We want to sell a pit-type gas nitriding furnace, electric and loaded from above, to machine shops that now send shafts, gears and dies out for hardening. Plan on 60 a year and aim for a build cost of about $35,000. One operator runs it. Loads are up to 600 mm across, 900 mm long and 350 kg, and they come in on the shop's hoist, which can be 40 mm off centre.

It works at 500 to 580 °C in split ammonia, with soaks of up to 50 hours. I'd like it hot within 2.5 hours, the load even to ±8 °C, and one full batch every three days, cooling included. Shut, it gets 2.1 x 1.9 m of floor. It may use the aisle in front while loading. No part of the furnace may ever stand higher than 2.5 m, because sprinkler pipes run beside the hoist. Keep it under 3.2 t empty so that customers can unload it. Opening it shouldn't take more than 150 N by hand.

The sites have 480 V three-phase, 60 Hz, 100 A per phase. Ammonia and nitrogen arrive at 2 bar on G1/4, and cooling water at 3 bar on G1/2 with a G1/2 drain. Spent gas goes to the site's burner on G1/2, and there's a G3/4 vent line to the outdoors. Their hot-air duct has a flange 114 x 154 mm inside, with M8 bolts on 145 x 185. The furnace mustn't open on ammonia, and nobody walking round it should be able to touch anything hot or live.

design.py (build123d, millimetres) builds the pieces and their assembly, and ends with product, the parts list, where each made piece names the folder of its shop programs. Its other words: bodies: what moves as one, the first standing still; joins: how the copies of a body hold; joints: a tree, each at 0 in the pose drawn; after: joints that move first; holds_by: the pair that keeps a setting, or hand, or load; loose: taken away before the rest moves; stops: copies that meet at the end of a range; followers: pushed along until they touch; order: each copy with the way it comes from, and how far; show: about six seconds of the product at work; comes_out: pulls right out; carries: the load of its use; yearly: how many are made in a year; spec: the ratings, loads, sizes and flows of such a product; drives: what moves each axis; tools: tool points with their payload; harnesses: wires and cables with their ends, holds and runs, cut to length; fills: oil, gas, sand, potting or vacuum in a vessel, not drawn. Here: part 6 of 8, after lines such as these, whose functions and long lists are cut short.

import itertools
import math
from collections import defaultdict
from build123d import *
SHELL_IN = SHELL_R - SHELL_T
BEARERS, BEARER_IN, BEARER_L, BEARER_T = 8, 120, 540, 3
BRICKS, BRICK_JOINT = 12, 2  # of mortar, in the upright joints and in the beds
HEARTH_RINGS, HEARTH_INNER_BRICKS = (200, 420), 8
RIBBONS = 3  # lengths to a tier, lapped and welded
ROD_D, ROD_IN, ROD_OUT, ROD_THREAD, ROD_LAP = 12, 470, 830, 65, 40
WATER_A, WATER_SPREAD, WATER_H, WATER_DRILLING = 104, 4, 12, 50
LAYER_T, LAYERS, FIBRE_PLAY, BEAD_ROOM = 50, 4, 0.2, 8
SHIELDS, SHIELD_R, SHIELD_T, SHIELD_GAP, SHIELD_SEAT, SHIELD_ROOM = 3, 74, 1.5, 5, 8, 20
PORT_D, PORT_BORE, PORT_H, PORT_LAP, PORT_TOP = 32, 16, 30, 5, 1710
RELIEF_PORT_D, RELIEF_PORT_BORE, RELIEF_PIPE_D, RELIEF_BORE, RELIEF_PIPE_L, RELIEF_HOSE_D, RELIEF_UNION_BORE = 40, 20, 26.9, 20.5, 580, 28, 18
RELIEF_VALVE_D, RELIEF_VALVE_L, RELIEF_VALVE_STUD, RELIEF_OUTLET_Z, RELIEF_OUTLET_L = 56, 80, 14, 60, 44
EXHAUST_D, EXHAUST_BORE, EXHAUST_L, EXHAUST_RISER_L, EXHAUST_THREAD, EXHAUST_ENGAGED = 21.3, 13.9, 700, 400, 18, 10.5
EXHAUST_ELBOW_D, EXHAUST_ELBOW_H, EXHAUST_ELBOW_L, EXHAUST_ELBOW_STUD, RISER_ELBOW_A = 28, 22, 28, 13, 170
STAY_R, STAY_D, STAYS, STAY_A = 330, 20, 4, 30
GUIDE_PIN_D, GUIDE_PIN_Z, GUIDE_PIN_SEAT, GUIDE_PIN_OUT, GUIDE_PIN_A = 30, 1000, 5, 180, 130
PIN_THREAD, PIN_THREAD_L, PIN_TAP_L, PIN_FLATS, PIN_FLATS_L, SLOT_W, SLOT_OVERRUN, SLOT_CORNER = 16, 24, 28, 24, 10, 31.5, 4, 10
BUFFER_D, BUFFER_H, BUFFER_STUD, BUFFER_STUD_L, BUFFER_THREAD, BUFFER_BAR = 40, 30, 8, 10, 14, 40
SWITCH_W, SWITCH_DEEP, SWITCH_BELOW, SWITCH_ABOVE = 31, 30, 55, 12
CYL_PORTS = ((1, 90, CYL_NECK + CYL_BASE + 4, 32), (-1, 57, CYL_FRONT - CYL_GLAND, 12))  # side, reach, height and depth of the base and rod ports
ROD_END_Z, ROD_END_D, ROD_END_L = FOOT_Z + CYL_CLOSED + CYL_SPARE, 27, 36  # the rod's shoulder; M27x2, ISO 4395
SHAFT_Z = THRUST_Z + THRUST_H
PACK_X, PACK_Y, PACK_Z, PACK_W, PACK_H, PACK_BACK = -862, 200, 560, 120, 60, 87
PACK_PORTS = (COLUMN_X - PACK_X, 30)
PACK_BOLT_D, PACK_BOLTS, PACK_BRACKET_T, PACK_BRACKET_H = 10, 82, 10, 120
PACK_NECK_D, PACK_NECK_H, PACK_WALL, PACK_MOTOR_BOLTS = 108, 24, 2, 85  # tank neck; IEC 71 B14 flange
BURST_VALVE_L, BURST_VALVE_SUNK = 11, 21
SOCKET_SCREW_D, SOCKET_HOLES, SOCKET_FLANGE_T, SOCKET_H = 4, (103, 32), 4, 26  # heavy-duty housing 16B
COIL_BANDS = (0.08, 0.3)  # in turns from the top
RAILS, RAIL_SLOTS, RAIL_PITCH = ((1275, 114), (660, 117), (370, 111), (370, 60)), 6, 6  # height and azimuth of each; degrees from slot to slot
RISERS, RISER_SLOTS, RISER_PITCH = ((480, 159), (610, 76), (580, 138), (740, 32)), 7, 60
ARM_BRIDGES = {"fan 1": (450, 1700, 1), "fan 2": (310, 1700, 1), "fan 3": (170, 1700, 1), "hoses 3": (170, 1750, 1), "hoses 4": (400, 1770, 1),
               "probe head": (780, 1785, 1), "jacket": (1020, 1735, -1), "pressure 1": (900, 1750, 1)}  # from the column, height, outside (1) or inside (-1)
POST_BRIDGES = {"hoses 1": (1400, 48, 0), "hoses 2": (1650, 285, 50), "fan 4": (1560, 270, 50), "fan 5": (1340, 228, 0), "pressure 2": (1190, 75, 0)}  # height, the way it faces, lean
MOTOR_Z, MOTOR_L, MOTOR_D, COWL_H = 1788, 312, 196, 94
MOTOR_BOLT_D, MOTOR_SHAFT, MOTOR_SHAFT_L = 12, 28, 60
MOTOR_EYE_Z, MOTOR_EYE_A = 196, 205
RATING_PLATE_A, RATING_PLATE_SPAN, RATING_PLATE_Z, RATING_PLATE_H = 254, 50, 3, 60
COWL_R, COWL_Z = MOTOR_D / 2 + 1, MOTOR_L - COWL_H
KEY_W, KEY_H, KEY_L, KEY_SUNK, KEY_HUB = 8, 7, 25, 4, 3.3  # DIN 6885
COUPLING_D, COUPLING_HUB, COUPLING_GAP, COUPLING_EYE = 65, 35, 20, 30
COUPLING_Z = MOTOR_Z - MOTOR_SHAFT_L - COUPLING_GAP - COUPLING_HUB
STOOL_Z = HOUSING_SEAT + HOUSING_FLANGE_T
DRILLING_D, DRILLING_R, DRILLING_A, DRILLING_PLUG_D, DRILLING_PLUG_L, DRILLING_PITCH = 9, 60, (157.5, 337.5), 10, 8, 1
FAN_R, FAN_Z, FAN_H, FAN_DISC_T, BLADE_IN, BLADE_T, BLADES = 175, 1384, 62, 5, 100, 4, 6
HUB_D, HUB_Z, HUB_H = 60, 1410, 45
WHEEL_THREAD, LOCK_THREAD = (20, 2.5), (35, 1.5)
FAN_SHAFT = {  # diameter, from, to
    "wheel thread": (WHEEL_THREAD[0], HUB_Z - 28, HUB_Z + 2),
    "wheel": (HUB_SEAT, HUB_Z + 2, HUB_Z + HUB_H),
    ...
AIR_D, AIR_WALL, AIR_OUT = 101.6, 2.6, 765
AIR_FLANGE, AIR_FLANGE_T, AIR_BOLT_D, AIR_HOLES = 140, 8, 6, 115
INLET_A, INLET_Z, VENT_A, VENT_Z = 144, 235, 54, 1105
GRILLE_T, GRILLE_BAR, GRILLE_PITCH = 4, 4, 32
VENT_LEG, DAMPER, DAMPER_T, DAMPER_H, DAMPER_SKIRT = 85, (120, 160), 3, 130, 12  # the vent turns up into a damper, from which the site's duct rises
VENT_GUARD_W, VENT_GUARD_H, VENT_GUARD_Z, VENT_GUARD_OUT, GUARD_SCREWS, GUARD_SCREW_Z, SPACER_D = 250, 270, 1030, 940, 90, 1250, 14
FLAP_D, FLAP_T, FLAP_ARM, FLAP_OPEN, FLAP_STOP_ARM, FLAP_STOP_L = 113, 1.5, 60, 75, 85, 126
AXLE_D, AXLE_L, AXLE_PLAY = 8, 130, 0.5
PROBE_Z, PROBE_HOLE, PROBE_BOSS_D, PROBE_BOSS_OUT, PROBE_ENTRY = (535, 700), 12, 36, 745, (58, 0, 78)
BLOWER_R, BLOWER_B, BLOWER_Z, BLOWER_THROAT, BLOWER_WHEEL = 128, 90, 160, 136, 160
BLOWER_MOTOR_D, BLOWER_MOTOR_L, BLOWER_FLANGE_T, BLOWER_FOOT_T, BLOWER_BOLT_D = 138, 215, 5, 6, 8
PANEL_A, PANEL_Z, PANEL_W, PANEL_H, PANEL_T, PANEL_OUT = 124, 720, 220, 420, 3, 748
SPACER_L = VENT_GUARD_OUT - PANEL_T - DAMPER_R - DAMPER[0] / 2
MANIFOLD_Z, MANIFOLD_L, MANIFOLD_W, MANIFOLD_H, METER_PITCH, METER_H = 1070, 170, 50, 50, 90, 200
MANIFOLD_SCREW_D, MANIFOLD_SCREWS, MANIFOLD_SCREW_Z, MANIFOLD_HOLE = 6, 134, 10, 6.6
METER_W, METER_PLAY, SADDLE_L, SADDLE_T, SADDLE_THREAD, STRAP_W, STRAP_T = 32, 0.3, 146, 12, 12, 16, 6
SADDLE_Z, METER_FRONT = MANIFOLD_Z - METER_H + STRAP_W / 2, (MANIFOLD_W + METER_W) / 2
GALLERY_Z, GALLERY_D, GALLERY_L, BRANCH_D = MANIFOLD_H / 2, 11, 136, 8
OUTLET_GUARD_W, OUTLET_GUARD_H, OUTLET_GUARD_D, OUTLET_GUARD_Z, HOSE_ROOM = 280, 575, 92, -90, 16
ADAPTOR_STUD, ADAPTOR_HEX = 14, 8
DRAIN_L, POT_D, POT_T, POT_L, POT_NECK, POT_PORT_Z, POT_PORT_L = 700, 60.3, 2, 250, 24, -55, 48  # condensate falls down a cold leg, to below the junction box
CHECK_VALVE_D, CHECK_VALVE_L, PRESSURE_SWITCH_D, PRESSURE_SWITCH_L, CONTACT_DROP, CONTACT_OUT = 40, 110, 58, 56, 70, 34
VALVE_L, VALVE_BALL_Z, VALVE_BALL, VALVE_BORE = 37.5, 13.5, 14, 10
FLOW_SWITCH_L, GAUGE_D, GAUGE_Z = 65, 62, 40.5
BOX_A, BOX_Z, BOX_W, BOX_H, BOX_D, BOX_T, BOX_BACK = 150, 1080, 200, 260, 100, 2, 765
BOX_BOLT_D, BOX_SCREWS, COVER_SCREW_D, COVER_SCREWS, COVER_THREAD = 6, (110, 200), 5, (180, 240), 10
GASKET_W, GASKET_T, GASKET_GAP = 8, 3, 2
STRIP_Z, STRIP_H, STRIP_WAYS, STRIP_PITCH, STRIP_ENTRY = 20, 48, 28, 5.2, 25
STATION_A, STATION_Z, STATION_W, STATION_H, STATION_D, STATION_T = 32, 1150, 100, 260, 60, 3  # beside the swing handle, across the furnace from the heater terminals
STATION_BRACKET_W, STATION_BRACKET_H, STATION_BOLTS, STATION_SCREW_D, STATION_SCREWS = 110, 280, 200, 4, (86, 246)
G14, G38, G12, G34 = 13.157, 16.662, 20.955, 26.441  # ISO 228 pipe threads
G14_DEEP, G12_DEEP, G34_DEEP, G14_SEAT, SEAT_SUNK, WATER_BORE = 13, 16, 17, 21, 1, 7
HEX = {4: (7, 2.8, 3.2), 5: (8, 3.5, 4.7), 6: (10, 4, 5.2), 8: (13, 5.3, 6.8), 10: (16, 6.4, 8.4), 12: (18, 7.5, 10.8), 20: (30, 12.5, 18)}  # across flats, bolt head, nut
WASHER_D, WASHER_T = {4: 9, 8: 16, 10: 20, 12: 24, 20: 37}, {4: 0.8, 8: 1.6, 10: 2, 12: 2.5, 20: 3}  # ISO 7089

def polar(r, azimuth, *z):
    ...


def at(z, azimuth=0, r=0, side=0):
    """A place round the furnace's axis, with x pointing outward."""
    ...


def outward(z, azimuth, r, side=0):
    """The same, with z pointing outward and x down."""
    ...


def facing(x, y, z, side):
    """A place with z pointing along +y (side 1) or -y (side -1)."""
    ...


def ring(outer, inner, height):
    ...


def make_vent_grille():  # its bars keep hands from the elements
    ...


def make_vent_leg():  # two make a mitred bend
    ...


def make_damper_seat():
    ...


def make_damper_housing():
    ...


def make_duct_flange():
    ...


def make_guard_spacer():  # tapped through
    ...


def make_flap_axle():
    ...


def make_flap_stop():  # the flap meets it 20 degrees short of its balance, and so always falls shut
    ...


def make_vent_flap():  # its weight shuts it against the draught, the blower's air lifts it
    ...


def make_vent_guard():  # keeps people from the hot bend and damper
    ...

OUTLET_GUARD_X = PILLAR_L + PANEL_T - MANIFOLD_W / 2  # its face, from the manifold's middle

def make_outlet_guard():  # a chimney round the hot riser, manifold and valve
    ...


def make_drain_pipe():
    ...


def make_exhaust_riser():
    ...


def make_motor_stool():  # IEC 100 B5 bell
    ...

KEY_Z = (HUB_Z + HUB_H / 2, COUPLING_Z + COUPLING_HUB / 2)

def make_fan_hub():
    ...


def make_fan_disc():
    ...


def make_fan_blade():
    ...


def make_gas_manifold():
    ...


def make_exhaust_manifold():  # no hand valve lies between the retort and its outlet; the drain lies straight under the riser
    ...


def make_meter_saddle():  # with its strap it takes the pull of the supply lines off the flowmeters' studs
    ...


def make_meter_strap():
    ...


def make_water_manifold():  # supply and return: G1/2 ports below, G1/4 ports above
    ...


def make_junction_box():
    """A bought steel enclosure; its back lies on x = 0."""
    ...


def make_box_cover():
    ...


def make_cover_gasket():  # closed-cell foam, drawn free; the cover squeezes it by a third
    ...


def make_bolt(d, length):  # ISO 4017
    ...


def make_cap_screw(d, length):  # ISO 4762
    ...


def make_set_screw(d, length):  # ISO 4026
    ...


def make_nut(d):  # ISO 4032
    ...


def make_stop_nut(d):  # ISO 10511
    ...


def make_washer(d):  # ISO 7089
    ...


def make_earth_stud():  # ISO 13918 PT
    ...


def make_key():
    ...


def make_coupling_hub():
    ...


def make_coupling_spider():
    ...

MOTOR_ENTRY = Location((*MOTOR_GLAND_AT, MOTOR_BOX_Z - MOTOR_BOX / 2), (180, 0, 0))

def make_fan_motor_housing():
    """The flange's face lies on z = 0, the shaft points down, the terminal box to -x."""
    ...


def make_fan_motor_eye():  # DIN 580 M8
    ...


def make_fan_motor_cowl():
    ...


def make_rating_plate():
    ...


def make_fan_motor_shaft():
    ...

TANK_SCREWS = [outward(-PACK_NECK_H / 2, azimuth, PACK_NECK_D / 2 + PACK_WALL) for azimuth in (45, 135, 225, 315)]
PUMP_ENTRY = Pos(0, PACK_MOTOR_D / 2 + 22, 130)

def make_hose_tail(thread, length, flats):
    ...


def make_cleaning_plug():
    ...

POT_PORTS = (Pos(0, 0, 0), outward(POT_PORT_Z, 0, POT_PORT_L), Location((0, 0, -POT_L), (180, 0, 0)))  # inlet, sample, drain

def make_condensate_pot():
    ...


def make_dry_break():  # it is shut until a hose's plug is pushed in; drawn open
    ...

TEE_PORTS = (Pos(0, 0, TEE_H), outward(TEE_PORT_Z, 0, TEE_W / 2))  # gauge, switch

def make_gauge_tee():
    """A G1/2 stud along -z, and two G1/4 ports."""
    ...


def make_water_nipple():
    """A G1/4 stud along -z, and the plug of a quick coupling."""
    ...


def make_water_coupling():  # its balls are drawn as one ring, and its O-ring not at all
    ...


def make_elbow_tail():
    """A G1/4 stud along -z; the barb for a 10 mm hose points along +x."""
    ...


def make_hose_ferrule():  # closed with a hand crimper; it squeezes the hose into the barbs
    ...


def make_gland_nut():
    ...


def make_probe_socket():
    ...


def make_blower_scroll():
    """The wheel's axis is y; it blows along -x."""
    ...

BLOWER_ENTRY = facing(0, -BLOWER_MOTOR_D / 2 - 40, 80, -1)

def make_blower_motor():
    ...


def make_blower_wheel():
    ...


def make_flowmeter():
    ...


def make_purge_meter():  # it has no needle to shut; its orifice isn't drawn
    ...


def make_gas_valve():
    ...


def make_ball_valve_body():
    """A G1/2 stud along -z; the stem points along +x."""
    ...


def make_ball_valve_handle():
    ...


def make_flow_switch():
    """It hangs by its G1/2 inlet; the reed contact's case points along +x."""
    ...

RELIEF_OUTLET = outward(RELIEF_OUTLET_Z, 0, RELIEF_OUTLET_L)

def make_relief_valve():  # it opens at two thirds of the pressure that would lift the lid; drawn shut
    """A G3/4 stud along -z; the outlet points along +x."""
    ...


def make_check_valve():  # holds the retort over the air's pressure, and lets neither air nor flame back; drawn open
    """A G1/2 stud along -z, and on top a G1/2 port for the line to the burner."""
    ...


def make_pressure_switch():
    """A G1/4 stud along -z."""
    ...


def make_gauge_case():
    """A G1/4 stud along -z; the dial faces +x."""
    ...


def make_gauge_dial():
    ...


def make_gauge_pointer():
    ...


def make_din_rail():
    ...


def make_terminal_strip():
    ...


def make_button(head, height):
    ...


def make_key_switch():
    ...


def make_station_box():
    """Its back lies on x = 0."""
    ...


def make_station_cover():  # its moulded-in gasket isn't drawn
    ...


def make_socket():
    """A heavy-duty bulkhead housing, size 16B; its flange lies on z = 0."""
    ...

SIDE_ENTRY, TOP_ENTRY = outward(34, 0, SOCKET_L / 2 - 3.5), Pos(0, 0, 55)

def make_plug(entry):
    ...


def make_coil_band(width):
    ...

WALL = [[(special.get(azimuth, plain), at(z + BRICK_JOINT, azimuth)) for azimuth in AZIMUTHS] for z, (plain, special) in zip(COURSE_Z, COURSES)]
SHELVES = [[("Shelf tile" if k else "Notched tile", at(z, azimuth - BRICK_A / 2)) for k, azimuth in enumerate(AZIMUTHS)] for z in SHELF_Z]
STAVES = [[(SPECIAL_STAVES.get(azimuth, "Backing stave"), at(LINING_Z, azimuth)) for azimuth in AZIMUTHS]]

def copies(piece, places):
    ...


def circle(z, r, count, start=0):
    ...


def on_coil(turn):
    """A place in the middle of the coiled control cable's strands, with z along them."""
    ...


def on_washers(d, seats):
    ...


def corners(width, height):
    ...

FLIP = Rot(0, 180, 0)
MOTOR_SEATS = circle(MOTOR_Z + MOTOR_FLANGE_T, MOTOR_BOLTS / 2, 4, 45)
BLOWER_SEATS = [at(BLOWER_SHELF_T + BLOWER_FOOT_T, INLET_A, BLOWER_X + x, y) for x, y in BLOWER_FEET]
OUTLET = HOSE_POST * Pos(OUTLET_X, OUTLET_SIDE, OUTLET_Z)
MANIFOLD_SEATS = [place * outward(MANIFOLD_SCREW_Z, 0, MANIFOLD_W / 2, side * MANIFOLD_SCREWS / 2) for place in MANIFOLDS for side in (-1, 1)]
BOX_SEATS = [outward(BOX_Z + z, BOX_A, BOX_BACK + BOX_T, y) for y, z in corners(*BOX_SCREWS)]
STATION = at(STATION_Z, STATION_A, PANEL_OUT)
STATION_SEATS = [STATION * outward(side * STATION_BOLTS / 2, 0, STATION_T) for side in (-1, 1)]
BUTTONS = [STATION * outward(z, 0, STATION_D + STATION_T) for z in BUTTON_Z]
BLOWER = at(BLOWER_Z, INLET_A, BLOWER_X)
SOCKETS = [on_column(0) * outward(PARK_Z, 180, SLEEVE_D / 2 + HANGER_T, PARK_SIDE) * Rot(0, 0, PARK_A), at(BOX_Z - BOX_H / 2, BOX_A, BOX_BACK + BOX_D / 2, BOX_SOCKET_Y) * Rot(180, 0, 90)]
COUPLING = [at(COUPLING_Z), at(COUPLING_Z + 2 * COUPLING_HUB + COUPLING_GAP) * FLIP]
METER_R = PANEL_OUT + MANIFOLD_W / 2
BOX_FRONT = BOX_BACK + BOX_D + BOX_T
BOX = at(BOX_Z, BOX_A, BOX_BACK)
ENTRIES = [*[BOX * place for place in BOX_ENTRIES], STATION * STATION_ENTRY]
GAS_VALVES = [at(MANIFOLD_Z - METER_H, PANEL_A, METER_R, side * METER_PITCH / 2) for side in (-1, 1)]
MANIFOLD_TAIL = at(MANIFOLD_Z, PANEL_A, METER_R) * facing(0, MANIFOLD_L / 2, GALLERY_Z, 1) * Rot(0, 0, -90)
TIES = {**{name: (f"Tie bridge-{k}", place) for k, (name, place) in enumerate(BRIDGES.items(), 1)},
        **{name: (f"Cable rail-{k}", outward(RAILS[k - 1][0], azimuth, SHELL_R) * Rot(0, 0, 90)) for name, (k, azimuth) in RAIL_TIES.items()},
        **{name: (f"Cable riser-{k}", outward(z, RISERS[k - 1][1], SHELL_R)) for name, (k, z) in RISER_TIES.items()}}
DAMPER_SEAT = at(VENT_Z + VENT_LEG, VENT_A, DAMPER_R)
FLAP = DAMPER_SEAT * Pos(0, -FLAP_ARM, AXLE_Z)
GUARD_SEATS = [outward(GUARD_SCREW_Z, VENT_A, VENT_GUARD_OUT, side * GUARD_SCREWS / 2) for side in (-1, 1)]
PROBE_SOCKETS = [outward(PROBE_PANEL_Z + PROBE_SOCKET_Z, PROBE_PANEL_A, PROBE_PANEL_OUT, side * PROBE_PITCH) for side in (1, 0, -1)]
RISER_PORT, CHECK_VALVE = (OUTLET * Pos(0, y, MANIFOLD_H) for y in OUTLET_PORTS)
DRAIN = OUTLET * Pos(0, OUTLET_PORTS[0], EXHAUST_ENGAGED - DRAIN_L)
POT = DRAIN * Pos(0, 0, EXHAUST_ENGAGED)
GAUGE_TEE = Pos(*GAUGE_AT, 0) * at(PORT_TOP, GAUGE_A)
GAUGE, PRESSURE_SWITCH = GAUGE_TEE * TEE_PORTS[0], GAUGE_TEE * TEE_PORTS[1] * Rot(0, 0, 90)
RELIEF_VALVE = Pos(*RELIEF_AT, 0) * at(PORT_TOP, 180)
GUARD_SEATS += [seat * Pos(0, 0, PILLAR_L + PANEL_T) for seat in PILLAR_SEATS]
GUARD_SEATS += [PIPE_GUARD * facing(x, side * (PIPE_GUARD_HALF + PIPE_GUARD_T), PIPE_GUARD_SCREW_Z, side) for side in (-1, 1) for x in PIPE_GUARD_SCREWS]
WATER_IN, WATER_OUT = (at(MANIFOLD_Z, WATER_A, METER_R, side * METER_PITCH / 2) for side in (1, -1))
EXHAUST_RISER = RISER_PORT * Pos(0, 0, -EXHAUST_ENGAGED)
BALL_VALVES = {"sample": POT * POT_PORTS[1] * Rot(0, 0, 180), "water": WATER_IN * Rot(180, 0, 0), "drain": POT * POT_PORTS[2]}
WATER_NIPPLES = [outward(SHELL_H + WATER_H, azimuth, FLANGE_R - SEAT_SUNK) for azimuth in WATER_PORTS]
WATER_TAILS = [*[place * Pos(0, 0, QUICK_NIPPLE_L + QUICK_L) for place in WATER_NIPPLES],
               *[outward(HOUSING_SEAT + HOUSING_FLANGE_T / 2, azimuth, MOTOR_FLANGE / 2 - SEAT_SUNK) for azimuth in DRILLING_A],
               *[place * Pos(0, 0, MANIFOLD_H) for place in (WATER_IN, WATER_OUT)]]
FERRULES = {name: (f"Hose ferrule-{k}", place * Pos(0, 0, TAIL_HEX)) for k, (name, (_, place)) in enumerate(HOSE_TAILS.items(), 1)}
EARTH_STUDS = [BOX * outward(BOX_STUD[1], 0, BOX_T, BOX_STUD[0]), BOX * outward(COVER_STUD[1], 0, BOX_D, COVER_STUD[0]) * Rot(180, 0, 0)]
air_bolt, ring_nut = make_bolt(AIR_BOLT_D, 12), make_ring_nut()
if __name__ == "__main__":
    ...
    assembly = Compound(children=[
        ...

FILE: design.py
        *copies(make_key(), [Pos(0, MOTOR_SHAFT / 2 - KEY_SUNK, z) for z in KEY_Z]),  # Key
        at(HUB_Z) * make_fan_hub(),  # Fan hub-1
        at(FAN_Z + FAN_H) * make_fan_disc(),  # Fan disc-1
        *copies(make_fan_blade(), circle(FAN_Z, 0, BLADES)),  # Fan blade
        at(HUB_Z) * FLIP * make_washer(WHEEL_THREAD[0]),  # Fan washer-1
        at(HUB_Z - WASHER_T[WHEEL_THREAD[0]]) * FLIP * make_nut(WHEEL_THREAD[0]),  # Fan nut-1
        *copies(make_coupling_hub(), COUPLING),  # Coupling hub
        at(COUPLING_Z + COUPLING_HUB + COUPLING_GAP / 2) * make_coupling_spider(),  # Coupling spider-1
        *copies(make_set_screw(8, 16), [place * facing(0, -MOTOR_SHAFT / 2 - 16, COUPLING_HUB / 2, -1) for place in COUPLING]),  # Coupling set screw
        at(STOOL_Z) * make_motor_stool(),  # Motor stool-1
        at(MOTOR_Z) * make_fan_motor_housing(),  # Fan motor housing-1
        at(MOTOR_Z + COWL_Z) * make_fan_motor_cowl(),  # Fan motor cowl-1
        outward(MOTOR_Z + MOTOR_EYE_Z, MOTOR_EYE_A, MOTOR_D / 2) * make_fan_motor_eye(),  # Fan motor eye-1
        at(MOTOR_Z + COWL_Z + RATING_PLATE_Z, RATING_PLATE_A) * make_rating_plate(),  # Fan motor plate-1
        at(MOTOR_Z) * make_fan_motor_shaft(),  # Fan motor shaft-1
        *copies(make_washer(MOTOR_BOLT_D), MOTOR_SEATS),  # Motor washer
        *copies(make_bolt(MOTOR_BOLT_D, 100), on_washers(MOTOR_BOLT_D, MOTOR_SEATS)),  # Motor bolt

        BLOWER * make_blower_scroll(),  # Blower scroll-1
        BLOWER * facing(0, BLOWER_B / 2, 0, 1) * make_blower_motor(),  # Blower motor-1
        BLOWER * facing(0, 0, 0, 1) * make_blower_wheel(),  # Blower wheel-1
        *copies(make_washer(BLOWER_BOLT_D), BLOWER_SEATS),  # Blower foot washer
        *copies(make_bolt(BLOWER_BOLT_D, 16), on_washers(BLOWER_BOLT_D, BLOWER_SEATS)),  # Blower foot bolt
        *copies(air_bolt, [outward(INLET_Z + z, INLET_A, AIR_OUT + BLOWER_FLANGE_T, y) for y, z in corners(AIR_HOLES, AIR_HOLES)]),  # Blower flange bolt
        at(VENT_Z, VENT_A, AIR_OUT) * make_vent_grille(),  # Vent grille-1
        *copies(air_bolt, [outward(VENT_Z + z, VENT_A, AIR_OUT + GRILLE_T, y) for y, z in corners(AIR_HOLES, AIR_HOLES)]),  # Grille bolt
        *copies(make_vent_leg(), [outward(VENT_Z, VENT_A, AIR_OUT + GRILLE_T), DAMPER_SEAT * Rot(180, 0, 0)]),  # Vent leg
        DAMPER_SEAT * make_damper_seat(),  # Damper seat-1
        DAMPER_SEAT * Pos(0, 0, -DAMPER_SKIRT) * make_damper_housing(),  # Damper housing-1
        DAMPER_SEAT * Pos(0, 0, DAMPER_H - DAMPER_SKIRT) * make_duct_flange(),  # Duct flange-1
        *copies(make_guard_spacer(), [seat * Pos(0, 0, -PANEL_T - SPACER_L) for seat in GUARD_SEATS[:2]]),  # Guard spacer
        at(VENT_GUARD_Z, VENT_A, VENT_GUARD_OUT) * make_vent_guard(),  # Vent guard-1
        *copies(air_bolt, GUARD_SEATS),  # Guard bolt
        FLAP * outward(0, 0, -AXLE_L / 2) * make_flap_axle(),  # Flap axle-1
        FLAP * Rot(FLAP_OPEN, 0, 0) * outward(0, 0, -FLAP_STOP_L / 2, FLAP_STOP_ARM) * make_flap_stop(),  # Flap stop-1
        DAMPER_SEAT * Pos(0, 0, GRILLE_T) * make_vent_flap(),  # Vent flap-1
        *copies(make_probe_socket(), PROBE_SOCKETS),  # Probe socket
        *copies(ring_nut, [place * Pos(0, 0, -PANEL_T) * FLIP for place in PROBE_SOCKETS]),  # Probe socket nut
        at(MANIFOLD_Z, WATER_A, METER_R) * make_water_manifold(),  # Water manifold-1
        *copies(make_water_nipple(), WATER_NIPPLES),  # Water nipple
        *copies(make_water_coupling(), WATER_TAILS[:2]),  # Water coupling
        *copies(make_hose_tail(G14, 8, 17), WATER_TAILS[2:]),  # Water tail
        *copies(make_ball_valve_body(), BALL_VALVES.values()),  # Ball valve body
        *copies(make_ball_valve_handle(), [place * outward(VALVE_BALL_Z, 0, 0) * Rot(0, 0, shut) for place, shut in zip(BALL_VALVES.values(), (90, 0, 90))]),  # Ball valve handle
        WATER_OUT * make_flow_switch(),  # Flow switch-1
        at(MANIFOLD_Z, PANEL_A, METER_R) * make_gas_manifold(),  # Gas manifold-1
        *copies(make_cap_screw(MANIFOLD_SCREW_D, 60), MANIFOLD_SEATS),  # Manifold screw
        MANIFOLD_TAIL * make_elbow_tail(),  # Manifold tail-1
        *copies(make_hose_ferrule(), [place for _, place in FERRULES.values()]),  # Hose ferrule
        GAS_VALVES[0] * Pos(0, 0, METER_H) * make_flowmeter(),  # Flowmeter-1
        GAS_VALVES[1] * Pos(0, 0, METER_H) * make_purge_meter(),  # Purge meter-1
        at(SADDLE_Z, PANEL_A, PANEL_OUT) * make_meter_saddle(),  # Meter saddle-1
        at(SADDLE_Z, PANEL_A, PANEL_OUT + METER_FRONT) * make_meter_strap(),  # Meter strap-1
        outward(SADDLE_Z, PANEL_A, PANEL_OUT + METER_FRONT + STRAP_T) * make_cap_screw(MANIFOLD_SCREW_D, 16),  # Meter screw-1
        GAS_VALVES[0] * make_gas_valve(),  # Gas valve-1
        GAS_VALVES[1] * make_gas_valve(),  # Purge valve-1
        OUTLET * make_exhaust_manifold(),  # Exhaust manifold-1
        EXHAUST_RISER * make_exhaust_riser(),  # Exhaust riser-1
        CHECK_VALVE * make_check_valve(),  # Back-pressure valve-1
        OUTLET * facing(0, MANIFOLD_L / 2, GALLERY_Z, 1) * make_cleaning_plug(),  # Cleaning plug-1
        OUTLET * Pos(OUTLET_GUARD_X, 0, OUTLET_GUARD_Z) * make_outlet_guard(),  # Outlet guard-1
        DRAIN * make_drain_pipe(),  # Drain pipe-1
        POT * make_condensate_pot(),  # Condensate pot-1
        *copies(make_dry_break(), [BALL_VALVES[name] * Pos(0, 0, VALVE_L) for name in ("sample", "drain")]),  # Dry-break coupling
        GAUGE_TEE * make_gauge_tee(),  # Gauge tee-1
        PRESSURE_SWITCH * make_pressure_switch(),  # Pressure switch-1
        RELIEF_VALVE * make_relief_valve(),  # Relief valve-1
        GAUGE * make_gauge_case(),  # Gauge case-1
        GAUGE * Pos(13, 0, GAUGE_Z) * make_gauge_dial(),  # Gauge dial-1
        GAUGE * Pos(13.5, 0, GAUGE_Z) * make_gauge_pointer(),  # Gauge pointer-1
        BOX * make_junction_box(),  # Junction box-1
        *copies(make_bolt(BOX_BOLT_D, 12), BOX_SEATS + STATION_SEATS),  # Box bolt
        *copies(make_gland_nut(), [place * Pos(0, 0, -wall) * FLIP for places, wall in ((ENTRIES[:-1], BOX_T), (ENTRIES[-1:], STATION_T)) for place in places]),  # Gland nut
        BOX * Pos(BOX_T, 0, STRIP_Z) * make_din_rail(),  # Box rail-1
        BOX * Pos(BOX_T, 0, STRIP_Z) * make_terminal_strip(),  # Terminal strip-1
        BOX * Pos(BOX_D - GASKET_GAP, 0, 0) * make_cover_gasket(),  # Cover gasket-1
        at(BOX_Z, BOX_A, BOX_BACK + BOX_D) * make_box_cover(),  # Box cover-1
        *copies(make_cap_screw(COVER_SCREW_D, 10), [outward(BOX_Z + z, BOX_A, BOX_FRONT, y) for y, z in corners(*COVER_SCREWS)]),  # Cover screw
        *copies(make_earth_stud(), EARTH_STUDS),  # Earth stud
        *copies(ring(5, 2.65, 1), [place * Pos(0, 0, 1) for place in EARTH_STUDS]),  # Stud washer
        *copies(make_nut(5), [place * Pos(0, 0, 2.8) for place in EARTH_STUDS]),  # Stud nut
        STATION * make_station_box(),  # Station box-1
        STATION * Pos(STATION_D, 0, 0) * make_station_cover(),  # Station cover-1
        *copies(make_cap_screw(STATION_SCREW_D, 12), [STATION * outward(z, 0, STATION_D + STATION_T, y) for y, z in corners(*STATION_SCREWS)]),  # Station screw
        BUTTONS[0] * make_button(40, 35),  # Emergency stop-1
        *copies(make_button(22, 14), BUTTONS[1:3]),  # Lift button
        BUTTONS[3] * make_key_switch(),  # Key switch-1
        *copies(ring_nut, [place * Pos(0, 0, -STATION_T) * FLIP for place in BUTTONS]),  # Button nut
        SOCKETS[0] * make_socket(),  # Parking housing-1
        SOCKETS[1] * make_socket(),  # Cable socket-1
        *copies(make_cap_screw(SOCKET_SCREW_D, 12), [place * Pos(x, y, SOCKET_FLANGE_T) for place in SOCKETS for x, y in corners(*SOCKET_HOLES)]),  # Socket screw
        *copies(make_stop_nut(SOCKET_SCREW_D), [SOCKETS[1] * Pos(x, y, -BOX_T) * FLIP for x, y in corners(*SOCKET_HOLES)]),  # Socket nut
        SOCKETS[0] * Pos(0, 0, SOCKET_H) * make_plug(SIDE_ENTRY),  # Cabinet plug-1
        SOCKETS[1] * Pos(0, 0, SOCKET_H) * make_plug(TOP_ENTRY),  # Box plug-1
        on_coil(COIL_BANDS[0]) * make_coil_band(15),  # Upper coil band-1
        on_coil(COIL_BANDS[1]) * make_coil_band(9),  # Lower coil band-1
    ])


def n(name, last, first=1):
    return [f"{name}-{k}" for k in range(first, last + 1)]


def named(rows):
    """The copies' names in a table of lining blocks."""
    numbers = defaultdict(lambda: itertools.count(1))
    return [[f"{name}-{next(numbers[name])}" for name, _ in row] for row in rows]


def bridges(*names):
    return [TIES[name][0] for name in names]


def made(material, finish, *names):
    return {name: {"folder": name.lower().replace(" ", "_").replace("-", "_"), "material": material, "finish": finish} for name in names}


def thread(d, pitch, start, end, male=False):
    start, end = [[0, 0, p] if isinstance(p, (int, float)) else list(p) for p in (start, end)]
    return {"male": male, "d": d, "pitch": pitch, "from": start, "to": end}


def unit(name, material, finish, grams, *threads):
    return {"bought": name, "material": material, "finish": finish, "grams": grams, **({"threads": list(threads)} if threads else {})}


def joined(how, base, *others):
    return [[other, base, how] for other in others]


def put(names, way=(0, 0, 1), travel=100):
    return {"put": [names] if isinstance(names, str) else names, "from": list(way), "travel": travel}


def led(names, *moves):
    return {"put": [names] if isinstance(names, str) else names, "path": [list(move) for move in moves]}


def group(name, first, *steps):
    return {"group": name, "steps": [{"put": [first] if isinstance(first, str) else first}, *steps]}


def spot(place, x=0, y=0, z=0):
    return list((place * Pos(x, y, z)).position)


def way(place, x=0, y=0, z=1):
    return list((place * Pos(x, y, z)).position - place.position)


def radial(azimuth):
    return polar(1, azimuth, 0)


GREY, BLUE, ORANGE, DARK = "#949db0 paint", "#2a94ec paint", "#f07a48 paint", "#3a3e48 paint"
ABOVE, BELOW, FRONT, BEHIND, LEFT, RIGHT = (0, 0, 1), (0, 0, -1), (0, -1, 0), (0, 1, 0), (-1, 0, 0), (1, 0, 0)
MOTOR = "IEC induction motor 100L B5, 2.2 kW, 1720 rpm, 480 V 60 Hz"
CYLINDER = "hydraulic cylinder 80/45 x 160, base eye for a 35 mm pin, rod end M27x2, side ports G3/8, 180 bar"
BLOWER_UNIT = "centrifugal blower 160 on its induction motor, 480 V 0.37 kW, 600 m3/h at 500 Pa, level outlet"
SWITCH = "limit switch 31 wide, cross roller plunger, 1 NC 1 NO, 240 V 3 A"
THRUST = "thrust ball bearing 51208, 40 x 68 x 19"
JAW = "jaw coupling 28, 65 x 90, bore 28, 160 N m"
BALL_VALVE = "mini ball valve G1/2, male to female, T handle, stainless with PTFE seats, 15 bar"
PRESSURE_GAUGE = "capsule pressure gauge 63, 0 to 60 mbar, G1/4 below, stainless"
ENCLOSURE = "steel enclosure 200 x 260 x 100, IP54, with a 35 mm rail"
MORTAR = "air-setting refractory mortar, 1300 C, trowelled 2 thick"
wall, shelves, staves = named(WALL), named(SHELVES), named(STAVES)[0]
hearth = ["Hearth centre-1", *n("Inner hearth brick", HEARTH_INNER_BRICKS), *n("Outer hearth brick", BRICKS)]
layers = [n("Outer hearth brick", BRICKS), *[row for pair in zip(wall, shelves) for row in pair], wall[-1], n("Throat brick", BRICKS)]
beds = ["Mortar bed-1", *[bed for pair in zip(n("Mortar bed", 7, 2), n("Shelf mortar bed", 6)) for bed in pair], "Mortar bed-8"]  # between the layers
ribbons = [n("Heating ribbon", RIBBONS * (tier + 1), RIBBONS * tier + 1) for tier in range(6)]
motor = ["Fan motor housing-1", "Fan motor cowl-1", "Fan motor eye-1", "Fan motor plate-1"]
buttons = ["Emergency stop-1", *n("Lift button", 2), "Key switch-1"]
port_pipes = ["Port pipe-1", "Dip pipe-1", "Port pipe-2", "Port pipe-3", "Relief stub-1"]
port_sockets = [*n("Lid port", 4), "Relief port-1"]
shields = [name for pair in zip(n("Shield spacer", SHIELDS), n("Well shield", SHIELDS)) for name in pair]
gauge = ["Gauge case-1", "Gauge dial-1", "Gauge pointer-1"]
lid_shell = ["Lid flange-1", "Plug wall-1", "Plug floor-1", *n("Plug packing", 2), "Dish skirt-1", "Lid dish-1", "Lid drum-1", "Lid top-1",
             *n("Lid fibre ring", 2), *n("Lid fibre layer", LAYERS), "Fan well-1", "Well bellows-1", *shields, "Seat ring-1",
             *port_pipes, *port_sockets, "Exhaust elbow-1", "Exhaust pipe-1", "Pipe stay-1", "Hose union-1", "Inlet tail-1", "Thermocouple-1",
             "Relief valve-1", "Relief pipe-1", "Relief union-1", "Gauge tee-1", "Pressure switch-1", *gauge, "Guard end-1", "Pipe guard-1", *n("Guard bolt", 10, 7),
             "Post eye-1", "Earth boss-2", "Earth washer-2", "Earth bolt-2",
             *n("Hood stay", STAYS), "Flow hood-1", "Fan guard-1", *n("Hood washer", STAYS), *n("Hood bolt", STAYS)]
arm = ["Front arm side-1", "Rear arm side-1", "Arm deck-1", "Arm web-1", "Arm tie-1", "Swing handle-1", "Handle cap-1", "Tail strap-1", "Tail rod-1",
       "Lift shaft-1", "Shaft collar-1", "Guide pin-1", "Thrust shaft washer-1", *bridges(*ARM_BRIDGES)]
cartridge = ["Fan housing-1", "Water jacket-1", *n("Jacket baffle", 2), "Nose bush-1", *n("Shaft seal", 2),
             "Housing O-ring-1", *n("Drilling plug", 2), *n("Water tail", 2), *n("Housing screw", 4),
             "Lower bearing outer-1", "Upper bearing outer-1", "Bearing cap-1", *n("Cap screw", 4), "Motor stool-1", *motor, *n("Motor washer", 4), *n("Motor bolt", 4), "Cable gland-1"]

pieces = {
    **made("mild steel S235", GREY, "Shell", "Floor plate", "Rim ring", "Top ring", "Mouth collar", "Lifting lug", "Mast", "Mast cap", "Column pad", "Foot ear", "Pack bracket",
           "Terminal sleeve", "Probe boss", "Air stub", "Air flange", "Blower shelf", "Service panel", "Probe panel", "Box bracket", "Box cover",
           "Lid drum", "Lid top", "Front arm side", "Rear arm side", "Arm deck", "Arm web", "Arm tie", "Swing handle", "Handle cap", "Tail strap", "Tail rod",
           "Shaft collar", "Column cheek", "Switch plate", "Pin keeper", "Tie bridge", "Cable rail", "Cable riser", "Pipe stay",
           "Earth boss", "Meter saddle", "Meter strap", "Floor bearer", "Rear cheek", "Buffer block", "Buffer stand", "Post foot", "Guide post", "Post eye",
           "Hose post", "Riser stay", "Exhaust bracket", "Vent guard", "Outlet guard", "Guard pillar", "Guard end", "Drain stay", "Station bracket",
           "Collar foot", "Terminal cover", "Terminal cover roof", "Terminal cover floor", "Terminal pillar", "Terminal tab"),
    **made("mild steel S235", "zinc steel", "Motor stool"),
    **made("mild steel S235", DARK, "Cable hanger", "Return pipe"),
    **made("structural steel S355", GREY, "Lift shaft", "Column sleeve"),
    **made("steel C45", "blackened steel", "Guide pin", "Thrust cup", "Cylinder pin", "Bearing cap"),
    **made("bronze CuSn12", "bronze", "Column bush"),
    **made("graphite", "graphite", "Nose bush"),
    **made("rubber NBR", "black rubber", "Wiper ring"),
    **made("foam", "black rubber", "Cover gasket"),
    **made("ceramic fibre board", "#f2f0ea ceramic", "Floor board", "Backing stave", "Terminal stave", "Inlet stave", "Vent stave", "Closing stave", "Throat ring",
           "Lid fibre ring", "Lid fibre layer", "Plug packing", "Neck packing"),
    **made("firebrick", "#e2d6bd ceramic", "Hearth centre", "Inner hearth brick", "Outer hearth brick",
           "Tall brick", "Low brick", "Air brick", "Probe brick", "Tall terminal brick", "Low terminal brick"),
    **made("refractory brick ceramic", "#c9b08a ceramic", "Shelf tile", "Notched tile", "Throat brick"),
    **made("ceramic C410", "#e4dfc4 ceramic", "Lead-out tube", "Terminal bushing"),
    **made("kanthal FeCrAl", "steel", "Heating ribbon", "Long jumper", "Lower jumper", "Upper jumper", "Terminal rod", "Rod stop"),
    **made("copper ETP", "tin", "Terminal flag", "Star link"),
    **made("stainless steel 316", "stainless", "Retort wall", "Retort head", "Retort shoulder", "Retort neck", "Retort flange", "Channel cover", "Channel dam", "Guide cylinder", "Guide fin",
           "Lid flange", "Plug wall", "Plug floor", "Dish skirt", "Lid dish", "Fan well", "Seat ring", "Port pipe", "Lid port", "Exhaust pipe", "Hood stay", "Flow hood", "Fan guard",
           "Fan housing", "Water jacket", "Jacket baffle", "Fan shaft", "Fan hub", "Fan disc", "Fan blade", "Gas manifold", "Water manifold",
           "Neck cover", "Earth tab", "Retort eye", "Well bellows", "Dip pipe", "Exhaust riser", "Exhaust manifold", "Drain pipe", "Can wall", "Guide rim", "Guide horn",
           "Well shield", "Shield spacer", "Relief stub", "Relief port", "Relief pipe", "Vent block"),
    **made("stainless steel 304", "stainless", "Air liner", "Vent grille", "Vent leg", "Damper seat", "Damper housing", "Duct flange", "Guard spacer", "Flap axle", "Flap stop", "Vent flap",
           "Column shim", "Pipe guard"),
    **made("stainless steel 310", "stainless", "Stand ring", "Grate", "Basket floor", "Basket wall", "Basket rim"),
    "Mortar bed": unit(MORTAR, "refractory mortar", "#cfc6b4 ceramic", 1670),
    "Shelf mortar bed": unit(MORTAR, "refractory mortar", "#cfc6b4 ceramic", 1690),
    "Tube mortar": unit(MORTAR, "refractory mortar", "#cfc6b4 ceramic", 15),
    "Top ring bolt": {"bought": "ISO4017 M10x25", "finish": GREY},
    "Post bolt": {"bought": "ISO4017 M10x25"},
    "Post washer": {"bought": "ISO7089 M10"},
    "Collar bolt": {"bought": "ISO4017 M8x16"},
    "Terminal cover bolt": {"bought": "ISO4017 M6x12"},
    "Terminal cover washer": unit("toothed lock washer DIN 6797 A, M6", "spring steel", "zinc steel", 0.4),  # it bites through the paint and earths the cover
    "Cup screw": {"bought": "ISO4762 M8x25"},
    "Guard bolt": {"bought": "ISO4017 M6x12", "finish": "stainless"},
    "Swing buffer": unit("rubber buffer 40 x 30, stud M8 x 10, EPDM 55 Shore A", "rubber EPDM", "black rubber", 60, thread(BUFFER_STUD, 1.25, 0, -BUFFER_STUD_L, True)),
    "Pack bolt": {"bought": "ISO4017 M10x25"},
    "Earth bolt": {"bought": "ISO4017 M10x16"},
    "Earth washer": unit("toothed lock washer DIN 6797 A, M10", "spring steel", "zinc steel", 1.2),
    "Earth stud": unit("weld stud M5 x 12, ISO 13918 PT, steel 4.8, copper plated", "mild steel S235", "copper plated steel", 1.6, thread(5, 0.8, 2, 12, True)),

    "Stud washer": unit("toothed lock washer DIN 6797 A, M5", "spring steel", "zinc steel", 0.3),
    "Stud nut": {"bought": "ISO4032 M5"},
    "Hood bolt": {"bought": "ISO4017 M10x20", "finish": "stainless"},
    "Cheek bolt": {"bought": "ISO4017 M12x35", "finish": "zinc steel"},
    "Motor bolt": {"bought": "ISO4017 M12x100"},
    "Blower foot bolt": {"bought": "ISO4017 M8x16"},
    "Hood washer": unit("wedge lock washer M10, DIN 25201, 10.7 x 21 x 2.3, alloy 718", "nickel alloy 718", "stainless", 4.4),
    "Cheek washer": {"bought": "ISO7089 M12", "finish": "zinc steel"},
    "Motor washer": {"bought": "ISO7089 M12"},
    "Blower foot washer": {"bought": "ISO7089 M8"},
    "Blower flange bolt": {"bought": "ISO4017 M6x12"},
    "Grille bolt": {"bought": "ISO4017 M6x12", "finish": "stainless"},
    "Tank bolt": {"bought": "ISO4017 M6x12"},
    "Pump motor screw": {"bought": "ISO4762 M6x70"},
    "Keeper bolt": {"bought": "ISO4017 M8x16"},
    "Box bolt": {"bought": "ISO4017 M6x12"},
    "Retort screw": {"bought": "ISO4762 M8x30", "finish": "stainless"},
    "Housing screw": {"bought": "ISO4762 M10x30", "finish": "stainless"},
    "Cap screw": {"bought": "ISO4762 M6x20"},
    "Switch screw": {"bought": "ISO4762 M4x45"},
    "Switch washer": {"bought": "ISO7089 M4"},
    "Switch nut": {"bought": "ISO10511 M4"},
    "Panel nut": {"bought": "CLINCH M6"},
    "Meter screw": {"bought": "ISO4762 M6x16"},
    "Manifold screw": {"bought": "ISO4762 M6x60"},
    "Cover screw": {"bought": "ISO4762 M5x10"},
    "Socket screw": {"bought": "ISO4762 M4x12"},
    "Station screw": {"bought": "ISO4762 M4x12"},
    "Socket nut": {"bought": "ISO10511 M4"},
    "Drilling plug": unit("taper pipe plug DIN 906 M10x1, stainless", "stainless steel 316", "stainless", 4, thread(DRILLING_PLUG_D, DRILLING_PITCH, 0, -DRILLING_PLUG_L, True)),
    "Coupling set screw": {"bought": "ISO4026 M8x16"},
    "Terminal washer": {"bought": "ISO7089 M12", "finish": "stainless"},
    "Terminal nut": {"bought": "ISO4032 M12", "finish": "stainless"},
    "Fan washer": {"bought": "ISO7089 M20", "finish": "stainless"},
    "Fan nut": unit("all-metal lock nut M20, ISO 7719, stainless", "stainless steel 316", "stainless", 64, thread(20, 2.5, 0, HEX[20][2])),
    "Housing O-ring": {"bought": "ORING 134x3.5", "material": "rubber EPDM"},
    "Lower bearing inner": {"bought": "BEARING 6007"},  # both bearings are 2Z C3, greased for life; their shields aren't drawn
    "Lower bearing outer": {"bought": "BEARING 6007"},
    "Upper bearing inner": {"bought": "BEARING 6207"},
    "Upper bearing outer": {"bought": "BEARING 6207"},
    "Bearing lock nut": unit("precision lock nut M35 x 1.5, 52 x 12, radial screws", "steel", "blackened steel", 100, thread(35, 1.5, 0, 12)),
    "Key": unit("parallel key DIN6885 A 8 x 7 x 25, stainless", "stainless steel", "stainless", 10),
    "Shaft seal": unit("rotary shaft seal 35 x 52 x 7, PTFE lip for dry running, 250 C", "PTFE", "dark grey plastic", 18),  # the lip sits in a stainless case
    "Lid seal": unit("hollow silicone sealing ring 1000 x 15, wall 2", "silicone", "#b5482f rubber", 300),
    "Thrust housing washer": unit(THRUST, "bearing steel 100Cr6", "ground steel", 104),
    "Thrust balls": unit(THRUST, "bearing steel 100Cr6", "bright steel", 70),
    "Thrust shaft washer": unit(THRUST, "bearing steel 100Cr6", "ground steel", 106),
    "Coupling hub": unit(JAW, "steel", "steel", 800, thread(8, 1.25, (0, -COUPLING_D / 2, COUPLING_HUB / 2), (0, -MOTOR_SHAFT / 2, COUPLING_HUB / 2))),
    "Coupling spider": unit(JAW, "polyurethane rubber", "red", 32),
    "Fan motor housing": unit(MOTOR, "aluminium", BLUE, 18480, thread(20, 1.5, spot(MOTOR_ENTRY), spot(MOTOR_ENTRY, z=-9))),
    "Fan motor cowl": unit(MOTOR, "mild steel", BLUE, 630),
    "Fan motor eye": unit(MOTOR, "steel", "blackened steel", 55),
    "Fan motor plate": unit(MOTOR, "aluminium", "white paint", 9),
    "Fan motor shaft": unit(MOTOR, "steel C45", "steel", 1890),
    "Lift cylinder barrel": unit(CYLINDER, "steel", DARK, 9800, *[thread(G38, 1.337, (0, side * reach, z), (0, side * (reach - depth), z)) for side, reach, z, depth in CYL_PORTS]),
    "Lift cylinder rod": unit(CYLINDER, "steel, hard chromed", "chrome", 5830, thread(ROD_END_D, 2, 0, ROD_END_L, True)),
    "Power pack block": unit("hydraulic power pack manifold with gear pump 10 l/min, relief valves 25 bar up and 8 bar down, counterbalance valve, throttle and 4/2 lowering valve 24 V 18 W",
                             "aluminium", DARK, 4200,
                             *[thread(10, 1.5, (PACK_BACK, side * PACK_BOLTS / 2, PACK_H / 2), (PACK_BACK - 18, side * PACK_BOLTS / 2, PACK_H / 2)) for side in (-1, 1)],
                             *[thread(G38, 1.337, (x, -PACK_W / 2, PACK_H / 2), (x, 14 - PACK_W / 2, PACK_H / 2)) for x in PACK_PORTS],
                             *[thread(6, 1, spot(place, z=-PACK_WALL), spot(place, z=-14)) for place in TANK_SCREWS]),
    "Power pack tank": unit("power pack oil tank 2.5 l, steel, with filler and drain", "steel", ORANGE, 1500),
    "Power pack motor": unit("pump motor IEC 71 B14, 480 V 0.55 kW, 3400 rpm, with thermal protector", "aluminium and steel", ORANGE, 7000,
                             *[thread(6, 1, spot(place), spot(place, z=14)) for place in circle(0, PACK_MOTOR_BOLTS / 2, 4)],
                             thread(20, 1.5, spot(PUMP_ENTRY), spot(PUMP_ENTRY, z=-9))),
    "Oil elbow": unit("adjustable stud elbow G3/8, 18 mm cutting ring", "steel", "zinc steel", 110, thread(G38, 1.337, 0, -11, True)),
    "Burst valve": unit("hose burst valve G3/8, screw-in cartridge, shuts at 16 l/min of oil", "steel", "blackened steel", 17, thread(G38, 1.337, 0, -BURST_VALVE_L, True)),
    "Pipe union": unit("straight union, 18 mm cutting ring to hose DN10", "steel", "zinc steel", 90),
    "Grease nipple": unit("cone grease nipple DIN 71412 A, M10x1", "zinc steel", "zinc steel", 6, thread(10, 1, 0, -5.5, True)),
    "Water tail": unit("hose barb fitting G1/4, hose 10 mm, straight, brass", "brass", "brass", 24, thread(G14, 1.337, 0, -8, True)),
    "Manifold tail": unit("hose barb elbow G1/4, hose 10 mm, stainless", "stainless steel 316", "stainless", 55, thread(G14, 1.337, 0, -8, True)),
    "Water nipple": unit("quick coupling plug G1/4, DN7.5, long hexagon, brass", "brass", "brass", 50, thread(G14, 1.337, 0, -8, True)),
    "Water coupling": unit("quick coupling socket DN7.5, ball lock, with barb for hose 10 mm, brass and EPDM, 15 bar", "brass", "brass", 65),
    "Hose union": unit("swivel union fitting G1/2 female, 60 degree cone, ISO 8434-6, welded to its corrugated hose DN16", "stainless steel 316", "stainless", 75, thread(G12, 1.814, 0, EXHAUST_ENGAGED + 1)),
    "Relief union": unit("swivel union fitting G3/4 female, 60 degree cone, ISO 8434-6, welded to its corrugated hose DN20", "stainless steel 316", "stainless", 110, thread(G34, 1.814, 0, EXHAUST_ENGAGED + 1)),
    "Hose adaptor": unit("straight adaptor fitting G3/4, male to male with 60 degree cone seat, ISO 8434-6, stainless", "stainless steel 316", "stainless", 105,
                         thread(G34, 1.814, 0, -ADAPTOR_STUD, True), thread(G34, 1.814, ADAPTOR_HEX, ADAPTOR_HEX + ADAPTOR_STUD, True)),
    "Cleaning plug": unit("hexagon pipe plug DIN 910 G1/2, stainless", "stainless steel 316", "stainless", 75, thread(G12, 1.814, 0, -14, True)),
    "Condensate pot": unit("condensate pot 0.5 l, three ports G1/2, stainless, 16 bar", "stainless steel 316", "stainless", 1020,
                           *[thread(G12, 1.814, spot(place), spot(place, z=-G12_DEEP)) for place in POT_PORTS]),
    "Dry-break coupling": unit("self-sealing quick coupling socket G1/2 male, DN7, stainless and EPDM, 15 bar", "stainless steel 316", "stainless", 140, thread(G12, 1.814, 0, -10, True)),
    "Gauge tee": unit("gauge tee fitting, G1/2 male to two G1/4 female, stainless", "stainless steel 316", "stainless", 380, thread(G12, 1.814, 0, -12, True),
                      *[thread(G14, 1.337, spot(place), spot(place, z=-G14_DEEP)) for place in TEE_PORTS]),
    "Inlet tail": unit("hose barb fitting G1/2, hose 10 mm, straight, stainless", "stainless steel 316", "stainless", 60, thread(G12, 1.814, 0, -12, True)),
    "Exhaust elbow": unit("adaptor elbow fitting G1/2, female to male with 60 degree cone seat, ISO 8434-6, stainless", "stainless steel 316", "stainless", 120,
                          thread(G12, 1.814, 0, -EXHAUST_ELBOW_STUD, True), thread(G12, 1.814, (EXHAUST_ELBOW_L, 0, EXHAUST_ELBOW_H), (EXHAUST_ELBOW_L - 14, 0, EXHAUST_ELBOW_H))),
    "Hose ferrule": unit("crimp ferrule for hose 10 x 15, 25 long, stainless", "stainless steel 304", "stainless", 10),
    "Ball valve body": unit(BALL_VALVE, "stainless steel 316", "stainless", 95, thread(G12, 1.814, 0, -10.5, True), thread(G12, 1.814, VALVE_L, VALVE_L - 11)),
    "Ball valve handle": unit(BALL_VALVE, "stainless steel 316", "red", 16),
    "Flow switch": unit("water flow switch G1/2, opens under 3 l/min, reed contact 24 V 0.5 A", "stainless steel 316", "stainless", 320, thread(G12, 1.814, 0, 12, True),
                        thread(G12, 1.814, -FLOW_SWITCH_L, G12_DEEP - FLOW_SWITCH_L)),
    "Relief valve": unit("weight-loaded gas relief valve G3/4, angle pattern, opens at 35 mbar, all stainless, metal seat, 550 C", "stainless steel 316", "stainless", 950,
                         thread(G34, 1.814, 0, -RELIEF_VALVE_STUD, True), thread(G34, 1.814, spot(RELIEF_OUTLET), spot(RELIEF_OUTLET, z=-G34_DEEP))),
    "Back-pressure valve": unit("weight-loaded non-return valve G1/2 with flame arrester, opens at 8 mbar, all stainless, 400 C", "stainless steel 316", "stainless", 650,
                                thread(G12, 1.814, 0, -12, True), thread(G12, 1.814, CHECK_VALVE_L, CHECK_VALVE_L - G12_DEEP)),
    "Pressure switch": unit("gas pressure switch G1/4, opens under 3 mbar, stainless and EPDM, sealed contact 24 V 0.5 A", "stainless steel 316", "stainless", 300, thread(G14, 1.337, 0, -11, True)),
    "Gauge case": unit(PRESSURE_GAUGE, "stainless steel 316", "stainless", 150, thread(G14, 1.337, 0, -11, True)),
    "Gauge dial": unit(PRESSURE_GAUGE, "aluminium", "white paint", 3.4),
    "Gauge pointer": unit(PRESSURE_GAUGE, "aluminium", "black paint", 0.1),
    "Probe socket": unit("thermocouple panel socket type K, round, for a 22 mm hole, screw terminals", "PA6-GF30", "green plastic", 20, thread(22, 1, 0, -14, True)),
    "Probe socket nut": unit("ring nut M22x1", "PA6", "black plastic", 3, thread(22, 1, 0, 8)),
    "Thermocouple": unit("temperature probe K, 8 x 300, G1/2, head, 1100 C", "stainless steel", "stainless", 484, thread(G12, 1.814, 0, -14, True)),
    "Limit switch body": unit(SWITCH, "zinc", "black plastic", 95, thread(20, 1.5, (0, -SWITCH_BELOW, SWITCH_DEEP / 2), (0, 9 - SWITCH_BELOW, SWITCH_DEEP / 2))),
    "Limit switch plunger": unit(SWITCH, "stainless steel", "steel", 13),
    "Cable gland": unit("polyamide cable gland M20 x 1.5, cable 7 to 10 mm, IP68", "PA6", "black plastic", 11, thread(20, 1.5, 0, -7, True)),
    "Gland nut": unit("polyamide locknut M20 x 1.5", "PA6", "black plastic", 1, thread(20, 1.5, 0, 4)),
    "Blower scroll": unit(BLOWER_UNIT, "mild steel sheet", GREY, 4620),
    "Blower motor": unit(BLOWER_UNIT, "aluminium and steel", DARK, 5280, thread(20, 1.5, spot(BLOWER_ENTRY), spot(BLOWER_ENTRY, z=-9))),
    "Blower wheel": unit(BLOWER_UNIT, "mild steel sheet", "zinc steel", 1100),
    "Flowmeter": unit("variable-area flowmeter 0.2 to 2 m3/h with needle valve, G1/4, stainless", "stainless steel 316", "stainless", 600,
                      thread(G14, 1.337, 0, 11, True), thread(G14, 1.337, -METER_H, 13 - METER_H)),
    "Purge meter": unit("variable-area flowmeter 1 to 10 m3/h, fixed orifice 2 mm, limit contact 24 V 0.5 A that closes over 5 m3/h, G1/4, stainless", "stainless steel 316", "stainless", 620,
                        thread(G14, 1.337, 0, 11, True), thread(G14, 1.337, -METER_H, 13 - METER_H)),
    **{name: unit(f"solenoid valve 2/2, normally {rest}, G1/4, stainless and EPDM, 24 V DC 8 W", "stainless steel 316", "black plastic", 350,
                  thread(G14, 1.337, 0, 11, True), thread(G14, 1.337, -55, -42)) for name, rest in (("Gas valve", "closed"), ("Purge valve", "open"))},
    "Junction box": unit(ENCLOSURE, "mild steel", GREY, 2400, *[thread(5, 0.8, (BOX_D, y, z), (BOX_D - COVER_THREAD, y, z)) for y, z in corners(*COVER_SCREWS)]),
    "Box rail": unit(ENCLOSURE, "zinc steel", "zinc steel", 55),
    "Station box": unit("push-button station base 100 x 260 x 60, polycarbonate, IP65", "PC V0", "light grey plastic", 260,
                        *[thread(4, 0.7, (STATION_D, y, z), (STATION_D - COVER_THREAD, y, z)) for y, z in corners(*STATION_SCREWS)]),
    "Station cover": unit("push-button station cover 100 x 260, four 22 mm holes, with gasket, polycarbonate", "PC V0", "yellow plastic", 90),
    "Terminal strip": unit("rail terminal strip, 28 ways, 2.5 mm2 24 A", "PA6-GF30 V0", "light grey plastic", 210),
    "Emergency stop": unit("emergency stop button 22 mm, one-piece, 40 mm head, twist release, 2 NC", "PA6", "red plastic", 60, thread(22, 1, 0, -14, True)),
    "Lift button": unit("push button 22 mm, one-piece, momentary, 1 NO", "PA6", "black plastic", 30, thread(22, 1, 0, -14, True)),
    "Key switch": unit("key switch 22 mm, one-piece, 1 NO, the key comes out when off", "PA6", "black plastic", 50, thread(22, 1, 0, -14, True)),
    "Button nut": unit("ring nut M22x1", "PA6", "black plastic", 3, thread(22, 1, 0, 8)),
    "Cable socket": unit("heavy-duty bulkhead housing 16B with locking clip, pin insert 32 poles + PE, 500 V 16 A", "aluminium", "aluminium", 200),
    "Parking housing": unit("heavy-duty bulkhead housing 16B with locking clip, without insert", "aluminium", "aluminium", 130),
    "Cabinet plug": unit("heavy-duty plug 16B, side entry, pin insert 32 poles + PE, 500 V 16 A", "aluminium", "aluminium", 290),
    "Upper coil band": unit("PVC adhesive tape, 15 wide, wound", "PVC", "red plastic", 7),
    "Lower coil band": unit("PVC adhesive tape, 9 wide, wound", "PVC", "white plastic", 4),
    "Box plug": unit("heavy-duty plug 16B, top entry, socket insert 32 poles + PE, 500 V 16 A", "aluminium", "aluminium", 290),  # pulled, it shows no live pins
}
pieces["Terminal rod"]["threads"] = [thread(ROD_D, 1.75, ROD_OUT - ROD_IN - ROD_THREAD, ROD_OUT - ROD_IN, True)]
pieces["Lid port"]["threads"] = [thread(G12, 1.814, PORT_H, PORT_H - G12_DEEP)]
pieces["Relief port"]["threads"] = [thread(G34, 1.814, PORT_H, PORT_H - G34_DEEP)]
for pipe, d, length in (("Exhaust pipe", G12, EXHAUST_L), ("Exhaust riser", G12, EXHAUST_RISER_L), ("Drain pipe", G12, DRAIN_L), ("Relief pipe", G34, RELIEF_PIPE_L)):
    pieces[pipe]["threads"] = [thread(d, 1.814, z, z + EXHAUST_THREAD, True) for z in (0, length - EXHAUST_THREAD)]
pieces["Probe boss"]["threads"] = [thread(G12, 1.814, PROBE_BOSS_OUT - SHELL_IN, 0)]
pieces["Fan shaft"]["threads"] = [thread(*screw, *[z - HUB_Z for z in FAN_SHAFT[step][1:]], True) for screw, step in ((WHEEL_THREAD, "wheel thread"), (LOCK_THREAD, "lock thread"))]
pieces["Guide pin"]["threads"] = [thread(PIN_THREAD, 2, 0, -PIN_THREAD_L, True)]
pieces["Lift shaft"]["threads"] = [thread(PIN_THREAD, 2, (0, GUIDE_PIN_SEAT, GUIDE_PIN_Z - SHAFT_Z), (0, GUIDE_PIN_SEAT - PIN_TAP_L, GUIDE_PIN_Z - SHAFT_Z))]

joins = [
    # MAG welds of the casing and the column
    *joined("weld", "Shell-1", "Floor plate-1", "Rim ring-1", *n("Lifting lug", 2), "Mast-1", *n("Terminal sleeve", 6), *n("Probe boss", 2), *n("Air stub", 2), "Blower shelf-1",
            *n("Service panel", 2), "Probe panel-1", "Box bracket-1", *n("Cable rail", len(RAILS)), *n("Cable riser", len(RISERS)), "Hose post-1",
            "Station bracket-1", "Drain stay-1"),
    *[[tab, other, "weld"] for tab, *others in zip(n("Terminal tab", 2), ("Terminal sleeve-1", "Terminal sleeve-6"), n("Terminal pillar", 2)) for other in others],
    *joined("weld", "Floor plate-1", *n("Floor bearer", BEARERS)),
    *joined("weld", "Hose post-1", "Riser stay-1", "Exhaust bracket-1", *n("Earth boss", 4, 3), *bridges(*POST_BRIDGES)),
    *joined("weld", "Exhaust bracket-1", "Riser stay-1", *n("Guard pillar", 4)), ["Vent block-1", "Riser stay-1", "weld"],
    *joined("weld", "Mast-1", "Mast cap-1", "Earth boss-1", *n("Column pad", 2), *n("Foot ear", 2), "Pack bracket-1", "Buffer block-1"),
    *[[flange, stub, "weld"] for flange, stub in zip(n("Air flange", 2), n("Air stub", 2))],
